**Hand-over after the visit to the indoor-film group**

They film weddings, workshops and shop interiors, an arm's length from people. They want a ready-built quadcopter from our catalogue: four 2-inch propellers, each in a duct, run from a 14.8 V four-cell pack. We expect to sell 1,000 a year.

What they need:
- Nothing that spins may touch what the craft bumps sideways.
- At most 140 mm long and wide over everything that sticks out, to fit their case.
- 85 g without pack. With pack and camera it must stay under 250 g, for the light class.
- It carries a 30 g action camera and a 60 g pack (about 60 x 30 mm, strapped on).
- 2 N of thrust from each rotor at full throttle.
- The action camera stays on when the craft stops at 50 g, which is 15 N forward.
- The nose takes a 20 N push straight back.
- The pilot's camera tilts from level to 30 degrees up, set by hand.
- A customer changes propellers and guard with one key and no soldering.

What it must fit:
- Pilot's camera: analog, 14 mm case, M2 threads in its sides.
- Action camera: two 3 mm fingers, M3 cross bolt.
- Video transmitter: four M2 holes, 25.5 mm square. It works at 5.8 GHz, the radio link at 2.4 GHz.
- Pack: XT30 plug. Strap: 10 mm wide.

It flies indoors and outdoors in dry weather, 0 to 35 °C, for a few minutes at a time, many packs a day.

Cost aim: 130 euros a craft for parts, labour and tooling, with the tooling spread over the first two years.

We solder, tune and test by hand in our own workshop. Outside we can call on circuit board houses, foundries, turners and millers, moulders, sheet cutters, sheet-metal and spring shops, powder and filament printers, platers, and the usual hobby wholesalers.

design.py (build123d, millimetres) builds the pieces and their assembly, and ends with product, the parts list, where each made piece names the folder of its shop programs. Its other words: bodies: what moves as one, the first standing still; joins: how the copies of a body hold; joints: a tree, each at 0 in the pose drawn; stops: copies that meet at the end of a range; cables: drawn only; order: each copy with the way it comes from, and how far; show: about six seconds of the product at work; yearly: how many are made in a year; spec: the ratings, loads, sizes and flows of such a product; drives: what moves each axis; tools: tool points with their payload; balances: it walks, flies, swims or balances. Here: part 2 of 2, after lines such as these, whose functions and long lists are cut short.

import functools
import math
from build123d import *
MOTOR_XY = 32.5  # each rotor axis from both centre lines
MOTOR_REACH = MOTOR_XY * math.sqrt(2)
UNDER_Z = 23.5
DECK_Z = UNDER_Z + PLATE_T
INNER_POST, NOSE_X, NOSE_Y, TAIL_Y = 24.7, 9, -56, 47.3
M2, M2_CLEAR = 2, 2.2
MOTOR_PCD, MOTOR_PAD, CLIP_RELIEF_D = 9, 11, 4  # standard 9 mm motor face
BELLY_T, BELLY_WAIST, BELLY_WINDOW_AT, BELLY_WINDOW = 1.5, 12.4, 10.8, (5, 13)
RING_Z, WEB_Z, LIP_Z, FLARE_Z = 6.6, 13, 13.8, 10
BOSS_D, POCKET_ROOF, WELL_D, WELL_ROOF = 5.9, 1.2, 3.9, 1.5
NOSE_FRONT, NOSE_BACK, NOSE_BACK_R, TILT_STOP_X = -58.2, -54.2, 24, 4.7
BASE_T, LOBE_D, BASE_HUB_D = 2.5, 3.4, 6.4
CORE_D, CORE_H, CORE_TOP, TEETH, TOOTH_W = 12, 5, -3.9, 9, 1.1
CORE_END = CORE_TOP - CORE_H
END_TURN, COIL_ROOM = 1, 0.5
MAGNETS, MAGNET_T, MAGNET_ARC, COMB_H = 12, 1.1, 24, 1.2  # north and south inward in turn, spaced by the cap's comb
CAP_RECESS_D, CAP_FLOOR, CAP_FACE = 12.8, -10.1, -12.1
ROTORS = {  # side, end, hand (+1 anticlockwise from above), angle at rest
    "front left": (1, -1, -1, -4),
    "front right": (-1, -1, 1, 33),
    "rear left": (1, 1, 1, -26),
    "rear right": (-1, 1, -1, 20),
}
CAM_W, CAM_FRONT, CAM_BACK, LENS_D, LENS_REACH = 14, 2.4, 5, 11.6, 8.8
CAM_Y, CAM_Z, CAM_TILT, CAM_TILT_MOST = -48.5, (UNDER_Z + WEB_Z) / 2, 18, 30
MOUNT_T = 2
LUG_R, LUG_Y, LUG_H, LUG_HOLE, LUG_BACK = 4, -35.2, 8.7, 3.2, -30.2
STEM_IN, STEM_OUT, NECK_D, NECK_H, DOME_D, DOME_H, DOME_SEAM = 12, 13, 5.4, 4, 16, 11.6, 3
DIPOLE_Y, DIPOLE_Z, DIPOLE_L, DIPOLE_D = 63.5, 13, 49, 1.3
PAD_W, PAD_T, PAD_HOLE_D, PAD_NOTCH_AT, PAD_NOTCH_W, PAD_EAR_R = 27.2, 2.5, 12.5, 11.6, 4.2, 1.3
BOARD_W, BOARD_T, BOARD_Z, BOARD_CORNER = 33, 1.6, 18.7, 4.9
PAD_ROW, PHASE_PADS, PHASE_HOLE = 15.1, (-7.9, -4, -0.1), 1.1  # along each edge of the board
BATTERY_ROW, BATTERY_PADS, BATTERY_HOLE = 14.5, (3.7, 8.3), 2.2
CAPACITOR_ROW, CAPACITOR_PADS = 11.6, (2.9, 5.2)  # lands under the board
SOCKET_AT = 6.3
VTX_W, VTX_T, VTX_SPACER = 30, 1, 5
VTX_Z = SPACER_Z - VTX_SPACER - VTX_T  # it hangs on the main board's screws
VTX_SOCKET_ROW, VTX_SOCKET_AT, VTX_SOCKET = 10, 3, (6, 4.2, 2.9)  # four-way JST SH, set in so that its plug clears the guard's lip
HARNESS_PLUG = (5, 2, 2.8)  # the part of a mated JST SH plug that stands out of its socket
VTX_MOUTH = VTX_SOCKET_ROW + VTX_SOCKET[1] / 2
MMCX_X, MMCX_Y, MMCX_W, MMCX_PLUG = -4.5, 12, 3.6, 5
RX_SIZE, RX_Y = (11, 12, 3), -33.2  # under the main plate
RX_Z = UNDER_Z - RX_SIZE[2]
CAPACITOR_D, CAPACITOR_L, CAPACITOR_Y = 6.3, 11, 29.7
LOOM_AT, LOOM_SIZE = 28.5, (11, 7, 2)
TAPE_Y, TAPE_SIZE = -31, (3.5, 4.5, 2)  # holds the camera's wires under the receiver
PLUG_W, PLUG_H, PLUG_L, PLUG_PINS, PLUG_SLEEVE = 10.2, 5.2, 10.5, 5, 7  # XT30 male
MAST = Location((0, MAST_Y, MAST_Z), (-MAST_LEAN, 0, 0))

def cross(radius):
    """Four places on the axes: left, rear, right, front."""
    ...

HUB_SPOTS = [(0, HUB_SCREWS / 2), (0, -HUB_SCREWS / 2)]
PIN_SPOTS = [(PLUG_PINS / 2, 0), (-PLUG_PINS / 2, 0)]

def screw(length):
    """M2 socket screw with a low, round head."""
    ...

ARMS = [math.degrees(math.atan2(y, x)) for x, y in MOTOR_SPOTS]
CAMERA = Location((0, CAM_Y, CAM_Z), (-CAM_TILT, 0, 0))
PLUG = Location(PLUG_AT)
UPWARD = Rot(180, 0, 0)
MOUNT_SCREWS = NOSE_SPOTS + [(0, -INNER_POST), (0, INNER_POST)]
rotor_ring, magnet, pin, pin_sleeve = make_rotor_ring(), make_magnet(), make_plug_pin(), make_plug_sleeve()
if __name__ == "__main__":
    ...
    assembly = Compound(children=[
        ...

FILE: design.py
        *[PLUG * Pos(x, y) * pin for x, y in PIN_SPOTS],  # Plug pin
        *[PLUG * Pos(x, y) * pin_sleeve for x, y in PIN_SPOTS],  # Plug sleeve
        *[Pos(s * INNER_POST, 0, DECK_Z) * screw(6) for s in (1, -1)],  # Post screw
        Pos(0, TAIL_Y, DECK_Z + MOUNT_T) * screw(6),  # Post screw-3
        Pos(NOSE_X, NOSE_Y, WEB_Z - WELL_ROOF) * UPWARD * screw(6),  # Post screw-4
        Pos(-NOSE_X, NOSE_Y, WEB_Z - WELL_ROOF) * UPWARD * screw(6),  # Post screw-5
        *[Pos(x, y, DECK_Z + MOUNT_T) * screw(8) for x, y in MOUNT_SCREWS],  # Mount screw
        *[Pos(x, y, RING_Z - BELLY_T) * UPWARD * screw(12) for x, y in cross(INNER_POST)],  # Belly screw
        Pos(0, TAIL_Y, WEB_Z - WELL_ROOF) * UPWARD * screw(8),  # Guard screw-1
    ])


# ---------------------------------------------------------------- product
def copies(piece, last, first=1):
    return [f"{piece}-{k}" for k in range(first, last + 1)]


def m2(start, end, male=False):
    return {"male": male, "d": M2, "pitch": 0.4, "from": list(start), "to": list(end)}


def bought_screw(length, patch=False):
    """A screw on plastic is tightened to 0.04 N m, or 100 N, which the plastic bears but doesn't keep: each screw with no lock nut has a patch.
    A patch is dry, since liquid thread lock cracks polycarbonate, and its drag comes on top: the driver measures it on the way in,
    then adds 0.2 N m at a motor, or 0.04 at a post, propeller or camera cheek. A post is held in a collet for its first screw."""
    return {"bought": f"round head socket screw M2x{length}" + ", with nylon thread lock patch" * patch, "material": "alloy steel 42CrMo4", "finish": "nickel",
            "threads": [m2((0, 0, 0), (0, 0, -length), True)]}


MOTOR = "brushless outrunner motor 1205, 9N12P, 5500 rpm/V, 14.8 V 9 A, N52SH magnets (150 C), bell balanced to G6.3"
PROPELLER = "propeller for ducts, 51 mm, 4 blades, 2 inch pitch, T-mount, balanced"
CAMERA_UNIT = "nano FPV camera 14 mm, 1200 lines, 5 V 0.6 W, brass M2 inserts"
ANTENNA = "5.8 GHz RHCP antenna with coax and straight MMCX plug, 3.2 across"
STRAP = "hook-and-loop battery strap 10x160 with buckle"
TRANSMITTER = "video transmitter 5.8 GHz 1 W, 7 to 26 V, 25.5 mm mount"
PIGTAIL = "XT30 male plug on 18 AWG silicone leads, 30 A peak"
NYLON = {"material": "PA12", "finish": "#2a2a2c plastic"}
LAMINATE = {"material": "phenolic laminate", "finish": "#202022 plastic"}
ALLOY = "aluminium 6061-T6"

PIECES = {
    "Main plate": {"folder": "main_plate", "material": "FR4", "finish": "#202022 plastic"},  # cut with the weave along the arms, 45 degrees from the nose
    "Belly plate": {"folder": "belly_plate", **LAMINATE},
    "Guard": {"folder": "guard", "material": "PC", "finish": "#44474c clear plastic"},
    "Post": {"folder": "post", "material": ALLOY, "finish": "#6c757e anodised aluminium"},
    "Nose post": {"folder": "nose_post", "material": ALLOY, "finish": "#6c757e anodised aluminium"},
    "Camera cheek left": {"folder": "camera_cheek_left", **NYLON},
    "Camera cheek right": {"folder": "camera_cheek_right", **NYLON},
    "Camera fork": {"folder": "camera_fork", **NYLON},
    "Tail mount": {"folder": "tail_mount", **NYLON},
    "Dipole holder": {"folder": "dipole_holder", **NYLON},
    "Battery pad": {"folder": "battery_pad", "material": "rubber", "finish": "#dcdee0 plastic"},  # self-adhesive polyurethane gel sheet
    "Main board": {"folder": "main_board", "material": "FR4", "finish": "black plastic"},
    "Motor base": {"bought": MOTOR, "material": ALLOY, "finish": "#55585a anodised aluminium", "grams": 0.6,
                   "threads": [m2((x, y, 0), (x, y, -BASE_T)) for x, y in cross(MOTOR_PCD / 2)]},
    "Stator core": {"bought": MOTOR, "material": "electrical steel M270-35A", "finish": "#3c403a paint", "grams": 1.3},
    "Stator winding": {"bought": MOTOR, "material": "copper", "finish": "copper", "grams": 1.0},
    "Rotor cap": {"bought": MOTOR, "material": ALLOY, "finish": "#b8232b anodised aluminium", "grams": 0.65,
                  "threads": [m2((x, y, CAP_FACE), (x, y, CAP_FLOOR)) for x, y in HUB_SPOTS]},
    "Rotor ring": {"bought": MOTOR, "material": "free-cutting steel 11SMnPb30", "finish": "#5e605f nickel", "grams": 1.6},
    "Magnet": {"bought": MOTOR, "material": "neodymium", "finish": "nickel", "grams": 0.11},
    "Shaft": {"bought": MOTOR, "material": "stainless steel 420", "finish": "stainless steel", "grams": 0.23},
    "Bearing outer ring": {"bought": MOTOR, "material": "bearing steel 100Cr6", "finish": "steel", "grams": 0.09},
    "Bearing inner ring": {"bought": MOTOR, "material": "bearing steel 100Cr6", "finish": "steel", "grams": 0.03},
    "Shim": {"bought": MOTOR, "material": "brass C260", "finish": "brass"},
    "Clip": {"bought": MOTOR, "material": "spring steel", "finish": "steel"},
    "Propeller CW": {"bought": f"{PROPELLER}, clockwise", "material": "PC", "finish": "#55585c clear plastic"},
    "Propeller CCW": {"bought": f"{PROPELLER}, anticlockwise", "material": "PC", "finish": "#55585c clear plastic"},
    "Harness tape": {"bought": "self-adhesive harness tape, 3.5 wide", "material": "PVC", "finish": "#4a4a4c plastic", "grams": 0.02},
    "Loom sleeve": {"bought": "self-adhesive harness tape, 11 wide", "material": "PVC", "finish": "#4a4a4c plastic", "grams": 0.06},
    "Camera case": {"bought": CAMERA_UNIT, "material": "ABS", "finish": "#252527 plastic", "grams": 1.9,
                    "threads": [m2((s * CAM_W / 2, 0, 0), (s * (CAM_W / 2 - 3), 0, 0)) for s in (1, -1)]},
    "Camera lens": {"bought": CAMERA_UNIT, "material": "glass", "finish": "#5d6a78 plastic", "grams": 0.3},
    "Antenna stem": {"bought": ANTENNA, "material": "PVC", "finish": "black plastic", "grams": 1.0},
    "Antenna dome": {"bought": ANTENNA, "material": "PC", "finish": "#c4222c plastic", "grams": 1.6},
    "Cable tie": {"bought": "cable tie 1.8 x 60", "material": "PA6", "finish": "#3a3a3c plastic", "flexible": True, "grams": 0.05},
    "Dipole": {"bought": "2.4 GHz T dipole, sleeved wire, with coax and U.FL plug", "material": "TPE", "finish": "#303032 plastic", "flexible": True, "grams": 0.6},
    "Strap": {"bought": STRAP, "material": "fabric", "finish": "#29292b fabric", "flexible": True, "grams": 1.5},
    "Buckle": {"bought": STRAP, "material": "mild steel S235", "finish": "chrome", "grams": 0.55},
    "Grommet": {"bought": "board damping grommet M2 for a 3 mm hole", "material": "silicone", "finish": "#d8201c plastic", "grams": 0.07},
    "Transmitter": {"bought": TRANSMITTER, "material": "FR4", "finish": "#1c1c1a plastic", "grams": 3.0},
    "Transmitter shield": {"bought": TRANSMITTER, "material": "nickel silver", "finish": "nickel", "grams": 0.6},
    "Spacer": {"bought": "nylon hexagon spacer M2 x 5, threaded through", "material": "PA6", "finish": "black plastic", "threads": [m2((0, 0, VTX_SPACER), (0, 0, 0))]},
    "Receiver": {"bought": "ELRS 2.4 GHz nano receiver in heat-shrink, 5 V 0.25 W", "material": "FR4", "finish": "#202830 plastic", "grams": 0.7},
    "Capacitor": {"bought": "polymer electrolytic capacitor 220 uF 25 V, 20 milliohm, 3 A ripple, 6.3 x 11", "material": "aluminium 1050-H14", "finish": "black plastic", "grams": 0.5},
    "Plug housing": {"bought": PIGTAIL, "material": "PA6", "finish": "#f6c414 plastic", "grams": 0.4},
    "Plug pin": {"bought": PIGTAIL, "material": "brass C360", "finish": "gold", "grams": 0.25},
    "Plug sleeve": {"bought": PIGTAIL, "material": "PVC", "finish": "black rubber", "grams": 0.02},
    "Nut": {"bought": "ISO10511 M2", "finish": "blackened steel"},
    "Camera screw": bought_screw(4, patch=True),
    "Motor screw": bought_screw(5, patch=True),
    "Propeller screw": {**bought_screw(6, patch=True), "finish": "blackened steel"},
    "Post screw": bought_screw(6, patch=True),
    "Mount screw": bought_screw(8, patch=True),
    "Guard screw": bought_screw(8, patch=True),
    "Board screw": bought_screw(18),
    "Belly screw": bought_screw(12, patch=True),
}

BODIES = {"frame": ["Main plate-1"], "camera": ["Camera case-1", "Camera lens-1", *copies("Camera screw", 2)]}
JOINTS, DRIVES, MOTOR_STEPS, PROPELLERS = [], [], [], []
UP, DOWN = [0, 0, 1], [0, 0, -1]


def put(names, way=None, travel=20):
    names = [names] if isinstance(names, str) else names
    return {"put": names, "from": list(way), "travel": travel} if way else {"put": names}


for k, (name, (side, end, hand, angle)) in enumerate(ROTORS.items(), 1):
    magnets, upper, lower = copies("Magnet", MAGNETS * k, MAGNETS * (k - 1) + 1), 2 * k - 1, 2 * k
    PROPELLERS.append(f"Propeller {'CCW' if hand > 0 else 'CW'}-{1 if end < 0 else 2}")
    stator = [f"Motor base-{k}", f"Stator core-{k}", f"Stator winding-{k}", *copies("Bearing outer ring", lower, upper)]
    bell = [f"Rotor ring-{k}", f"Rotor cap-{k}", f"Shaft-{k}", f"Shim-{k}", f"Clip-{k}", *magnets, *copies("Bearing inner ring", lower, upper)]
    BODIES[f"{name} rotor"] = [*bell, PROPELLERS[-1], *copies("Propeller screw", lower, upper)]
    JOINTS.append({"name": name, "type": "hinge", "on": "frame", "moves": f"{name} rotor", "at": [side * MOTOR_XY, end * MOTOR_XY, UNDER_Z + CORE_END], "axis": UP})
    # 1.74 mN m an ampere: 4 A steady; at full throttle 9 A, 55,000 rpm and about 2 N of thrust
    DRIVES.append({"joint": name, "by": [f"Stator core-{k}", f"Rotor ring-{k}"], "rated": 0.007, "peak": 0.016, "speed": 330000, "brake": False})
    MOTOR_STEPS += [put(stator + bell, DOWN), put(copies("Motor screw", 4 * k, 4 * k - 3), UP)]

JOINS = [
    *([sleeve, "Main plate-1", "glue"] for sleeve in copies("Loom sleeve", 4)),
    ["Harness tape-1", "Receiver-1", "glue"],
    ["Battery pad-1", "Main plate-1", "glue"],
    ["Capacitor-1", "Main plate-1", "glue"],
    ["Receiver-1", "Main plate-1", "glue"],  # double-sided tape
    ["Dipole-1", "Dipole holder-1", "press"],  # its thick middle lies captive between the two eyes
    ["Antenna stem-1", "Tail mount-1", "press"],  # a slit collar that the cable tie draws shut
    ["Cable tie-1", "Tail mount-1", "tie"],
    ["Strap-1", "Main plate-1", "tie"],  # looped through two slots and closed by hook and loop
    *([grommet, "Main board-1", "snap"] for grommet in copies("Grommet", 4)),
]
JOINTS.append({"name": "camera tilt", "type": "hinge", "on": "frame", "moves": "camera", "at": [0, CAM_Y, CAM_Z], "axis": [-1, 0, 0],
               "range": [-CAM_TILT, CAM_TILT_MOST - CAM_TILT], "holds_by": ["Camera cheek left-1", "Camera case-1"]})

# The plate lies on its back from the motors on, so every wire is soldered or plugged from above, in plain sight, before the guard goes on.
ORDER = [
    {"group": "camera", "steps": [put(["Camera case-1", "Camera lens-1"]), put("Camera cheek left-1", (1, 0, 0)), put("Camera cheek right-1", (-1, 0, 0)),
                                  put("Camera screw-1", (1, 0, 0), 10), put("Camera screw-2", (-1, 0, 0), 10)]},
    {"group": "board", "steps": [put("Main board-1"), *(put(f"Grommet-{k}", (x, y, 0), 6) for k, (x, y) in enumerate(cross(1), 1))]},
    put("Main plate-1"),
    *MOTOR_STEPS,
    put("Battery pad-1", UP),
    put(copies("Board screw", 4), UP),
    {"put": ["Strap-1", "Buckle-1"], "in_place": "threaded"},
    put("@board", DOWN), put(copies("Spacer", 4), DOWN),
    put(copies("Loom sleeve", 4), DOWN),  # once the motors' wires are soldered to the board's open face
    put(["Plug housing-1", *copies("Plug pin", 2), *copies("Plug sleeve", 2)], UP),  # its leads go down through the window, and are soldered there too
    put("Receiver-1", DOWN),  # plugged in
    put("Camera fork-1", (0, -1, 1), 30), put("Tail mount-1", UP, 30),
    put(copies("Post", 5) + copies("Nose post", 2), DOWN), put(copies("Post screw", 3) + copies("Mount screw", 4), UP),
    put(["Antenna stem-1", "Antenna dome-1"], Plane(MAST).z_dir, 25), {"put": ["Cable tie-1"], "in_place": "tied"},  # its coax goes down the bore first, plug ahead
    put("Capacitor-1", DOWN),  # soldered to the board's open face
    put(["Transmitter-1", "Transmitter shield-1"], DOWN), put(copies("Nut", 4), DOWN),  # harness and coax are plugged in
    put("@camera", DOWN), put("Harness tape-1", DOWN),
    put("Dipole holder-1", DOWN), {"put": ["Dipole-1"], "in_place": "threaded"},
    put("Guard-1", DOWN, 30), put(copies("Post screw", 5, 4), DOWN), put("Guard screw-1", DOWN),  # the short screws go into the nose posts, which are tapped halfway from each end
    put("Belly plate-1", DOWN), put(copies("Belly screw", 4), DOWN),
    put(PROPELLERS, DOWN), put(copies("Propeller screw", 8), DOWN),
]


def wire(diameter, colour, corners, first="frame"):
    """A cable along corners, each rounded to three diameters' radius; its start is fast to the body named first."""
    spots = [Vector(*corner) for corner in corners]
    ways = [(b - a).normalized() for a, b in zip(spots, spots[1:])]
    stops = [(first, spots[0], ways[0])]
    for corner, come, go in zip(spots[1:], ways, ways[1:]):
        lead = 3 * diameter * math.tan(math.radians(come.get_angle(go)) / 2)
        stops += [("frame", corner - come * lead, come), ("frame", corner + go * lead, go)]
    stops.append(("frame", spots[-1], ways[-1]))
    return {"d": diameter, "finish": f"{colour} plastic", "through": [[body, list(at), list(way)] for body, at, way in stops]}


def spot(place, x, y, z):
    return tuple((place * Pos(x, y, z)).position)


FRONT_LEFT, FRONT_RIGHT, REAR_LEFT, REAR_RIGHT = (Rot(0, 0, arm) for arm in ARMS)
MOTOR_WIRE, LEAD_D, SIGNAL_WIRE = 0.9, 2.3, 0.7
LOOM_Z, TAPE_Z = UNDER_Z - LOOM_SIZE[2] / 2, RX_Z - TAPE_SIZE[2] / 2
SOCKET_MOUTH, SOCKET_Z = BOARD_W / 2 - 0.6, BOARD_Z - 1.5
HARNESS_TURN, HARNESS_Z = BOARD_W / 2 + 3.5, LIP_Z + 0.5  # the transmitter's short harness turns over the lip, outside the blades' circle
HARNESS_END, HARNESS_END_Z = VTX_MOUTH + HARNESS_PLUG[1], VTX_Z + VTX_T + HARNESS_PLUG[2] / 2
RX_BACK = RX_Y + RX_SIZE[1] / 2


def motor_wire(arm, lane, pad):
    """Under the arm, down past the board's edge, and flat onto its pad."""
    flat = BOARD_Z - MOTOR_WIRE / 2
    return wire(MOTOR_WIRE, "black", [spot(arm, *p) for p in (
        (MOTOR_REACH - 4.6, lane, UNDER_Z + CORE_TOP + END_TURN), (MOTOR_REACH - 8.5, lane * 1.4, LOOM_Z), (21.4, lane * 1.4, LOOM_Z), (18, pad * 0.9, flat), (PAD_ROW, pad, flat))])


def battery_lead(colour, pad, pin, corners):
    """Flat off its pad, and up through the rear window, clear of its edges."""
    flat, behind = BOARD_Z - LEAD_D / 2 - 0.25, -PLUG_L - PLUG_SLEEVE
    return wire(LEAD_D, colour, [*(spot(REAR_LEFT, *p) for p in ((BATTERY_ROW, pad, flat), (BOARD_W / 2 + 2.7, pad, flat), *corners)),
                                 spot(PLUG, pin, 0, behind - 2.5), spot(PLUG, pin, 0, -PLUG_L - 2)])


def capacitor_lead(colour, lane, pad):
    level = UNDER_Z - CAPACITOR_D / 2
    return wire(0.8, colour, [(CAPACITOR_L / 2, CAPACITOR_Y + lane, level), (9.2 + lane * 0.4, CAPACITOR_Y + lane, level), (9.2 + lane * 0.9, 21 - lane * 1.5, 15.4),
                              spot(REAR_LEFT, BATTERY_ROW, pad, 15.4), spot(REAR_LEFT, CAPACITOR_ROW, pad, BOARD_Z - 0.3)])


def nose_plug(lane):
    return [spot(FRONT_RIGHT, SOCKET_MOUTH + out, SOCKET_AT + lane, SOCKET_Z) for out in (0, 2.7 - lane * 0.45)]


def camera_wire(colour, lane, corners):
    """Its slack for the tilt hangs between the two front ducts; then it goes through the tape."""
    return wire(SIGNAL_WIRE, colour, [spot(CAMERA, lane, CAM_BACK + 2.5, 0), spot(CAMERA, lane, CAM_BACK + 4.3, 0), (lane, -36.5, 12.4), (lane, -34.8, TAPE_Z),
                                      (lane, TAPE_Y + 2.6, TAPE_Z), *corners], "camera")


# Supply rails
#   VBAT 14.8 V (16.8 full): XT30 plug, 18 AWG leads, main board; the capacitor, ceramics at each controller and an 18 V surge clamp lie across it.
#     Unplugging isolates, the radio disarms. About 4 A in a hover. The board bears the 36 A of four motors at full throttle.
#     A shunt in the return measures the current: the processor holds the sum to the plug's 30 A, cuts a jammed motor, and shows amperes and charge used.
#     As on all such craft there is no fuse; the board measures the pack and warns on the video when it runs low.
#     Heat never stops the motors: a hot board refuses arming and warns on the video. The transmitter stays turned down until arming.
#   12 V, 15 mA: regulator for the four gate drivers. 5 V, 0.8 A: step-down converter.
#   4.6 V, 0.5 A: from the converter or from USB, each through its diode, for camera, receiver and the regulator. 3.3 V, 0.3 A: processors, gyro and overlay.
# Loads
#   Each motor: its own controller, gate driver and three half bridges on the main board; three 26 AWG wires under its arm, 9 A peak.
#   Receiver: 4.6 V, ground and two serial lines, from the front right socket. Camera: video to the same socket; 4.6 V and ground go on from the receiver's pads.
#   Transmitter: VBAT, ground, video, control, from the front left socket. Each antenna has its coax.
#   No wire reaches the belly plate or the guard, so both come off by their screws alone.
CABLES = [
    *(motor_wire(arm, lane, pad) for arm in (FRONT_LEFT, FRONT_RIGHT, REAR_LEFT, REAR_RIGHT) for lane, pad in zip((-1, 0, 1), PHASE_PADS)),
    battery_lead("red", BATTERY_PADS[0], PLUG_PINS / 2, [(24.3, 5.3, 25.1), (36.6, 4.2, 26.8)]),
    battery_lead("black", BATTERY_PADS[1], -PLUG_PINS / 2, [(22.9, 7.8, 25.5), (33.6, 6.4, 27.9)]),
    capacitor_lead("red", 1.25, CAPACITOR_PADS[0]),
    capacitor_lead("black", -1.25, CAPACITOR_PADS[1]),
    *(wire(SIGNAL_WIRE, colour, [*nose_plug(lane), (lane * 0.9 - 4.1, -24.6 - lane * 0.1, RX_Z + 1.5), (lane * 0.9 - 4.1, RX_BACK, RX_Z + 1.5)])
      for colour, lane in (("red", 2), ("black", 1), ("white", 0), ("green", -1))),
    camera_wire("yellow", -1, [(-8.6, -21.4, SOCKET_Z), *nose_plug(-2)[::-1]]),
    *(camera_wire(colour, lane, [(lane, RX_BACK - 0.2, RX_Z - 0.3)]) for colour, lane in (("black", 0), ("red", 1))),
    *(wire(SIGNAL_WIRE, colour, [spot(FRONT_LEFT, *p) for p in (
        (SOCKET_MOUTH, SOCKET_AT + lane, SOCKET_Z), (HARNESS_TURN, SOCKET_AT + lane, SOCKET_Z), (HARNESS_TURN, VTX_SOCKET_AT + lane, HARNESS_Z),
        (HARNESS_END + 1.7, VTX_SOCKET_AT + lane, HARNESS_Z), (HARNESS_END + 0.6, VTX_SOCKET_AT + lane, HARNESS_END_Z), (HARNESS_END, VTX_SOCKET_AT + lane, HARNESS_END_Z))])
      for colour, lane in (("red", 1.5), ("black", 0.5), ("yellow", -0.5), ("white", -1.5))),
    wire(1.2, "black", [spot(MAST, 0, 0, -STEM_IN), spot(MAST, 0, 0, -23.7), (MMCX_X, 24, 14.8), (MMCX_X, 18.6, VTX_Z + VTX_T + MMCX_W / 2 + 0.3),
                        (MMCX_X, MMCX_Y + MMCX_PLUG, VTX_Z + VTX_T + MMCX_W / 2)]),
    wire(0.8, "black", [(0, DIPOLE_Y - 5, DIPOLE_Z), (0, 56, DIPOLE_Z), (1.2, 53.6, 20), (3.4, 47.5, 20), (4.1, 41, 17.8), (3.3, 33, 15), (3.3, -16, 15),
                        (3.3, -24.6, RX_Z + 1.5), (3.3, RX_BACK, RX_Z + 1.5)]),
]


def spin(turns):
    return {name: hand * 360 * turns for name, (_, _, hand, _) in ROTORS.items()}


product = {
    "name": "2-inch ducted cinewhoop quadcopter",
    "yearly": 1000,
    "pieces": PIECES,
    "bodies": BODIES,
    "joins": JOINS,
    "joints": JOINTS,
    "stops": [{"joint": "camera tilt", "at": CAM_TILT_MOST - CAM_TILT, "between": ["Camera case-1", "Guard-1"]}],
    "drives": DRIVES,
    # The action camera and the pack, which are sold apart; the camera's own bolt sets its tilt in the fork.
    "tools": [{"on": "Camera fork-1", "at": [0, LUG_Y, DECK_Z + LUG_H], "payload_kg": 0.03}, {"on": "Battery pad-1", "at": [0, 0, DECK_Z + PAD_T], "payload_kg": 0.06}],
    "balances": True,  # it flies
    "cables": CABLES,
    "order": ORDER,
    "show": [
        {"move": {"camera tilt": -CAM_TILT}, "seconds": 0.7},
        {"move": {"camera tilt": CAM_TILT_MOST - CAM_TILT}, "seconds": 0.8},
        {"move": spin(1), "seconds": 1.5, "steady": True},
        {"move": spin(8), "seconds": 3, "steady": True},
    ],
    "spec": {"size": [125, None, None], "grams": 85, "volts": 14.8, "loads": [
        *({"on": propeller_, "newtons": 2, "way": UP, "at": [side * MOTOR_XY, end * MOTOR_XY, UNDER_Z + CAP_FACE]} for propeller_, (side, end, _, _) in zip(PROPELLERS, ROTORS.values())),
        {"on": "Camera fork-1", "newtons": 15, "way": [0, -1, 0], "at": [0, LUG_Y, DECK_Z + LUG_H + LUG_R]},  # the action camera, stopped at 50 g
        {"on": "Guard-1", "newtons": 20, "way": [0, 1, 0], "at": [0, NOSE_FRONT, FLARE_Z]},  # a bump into a wall
    ]},
}
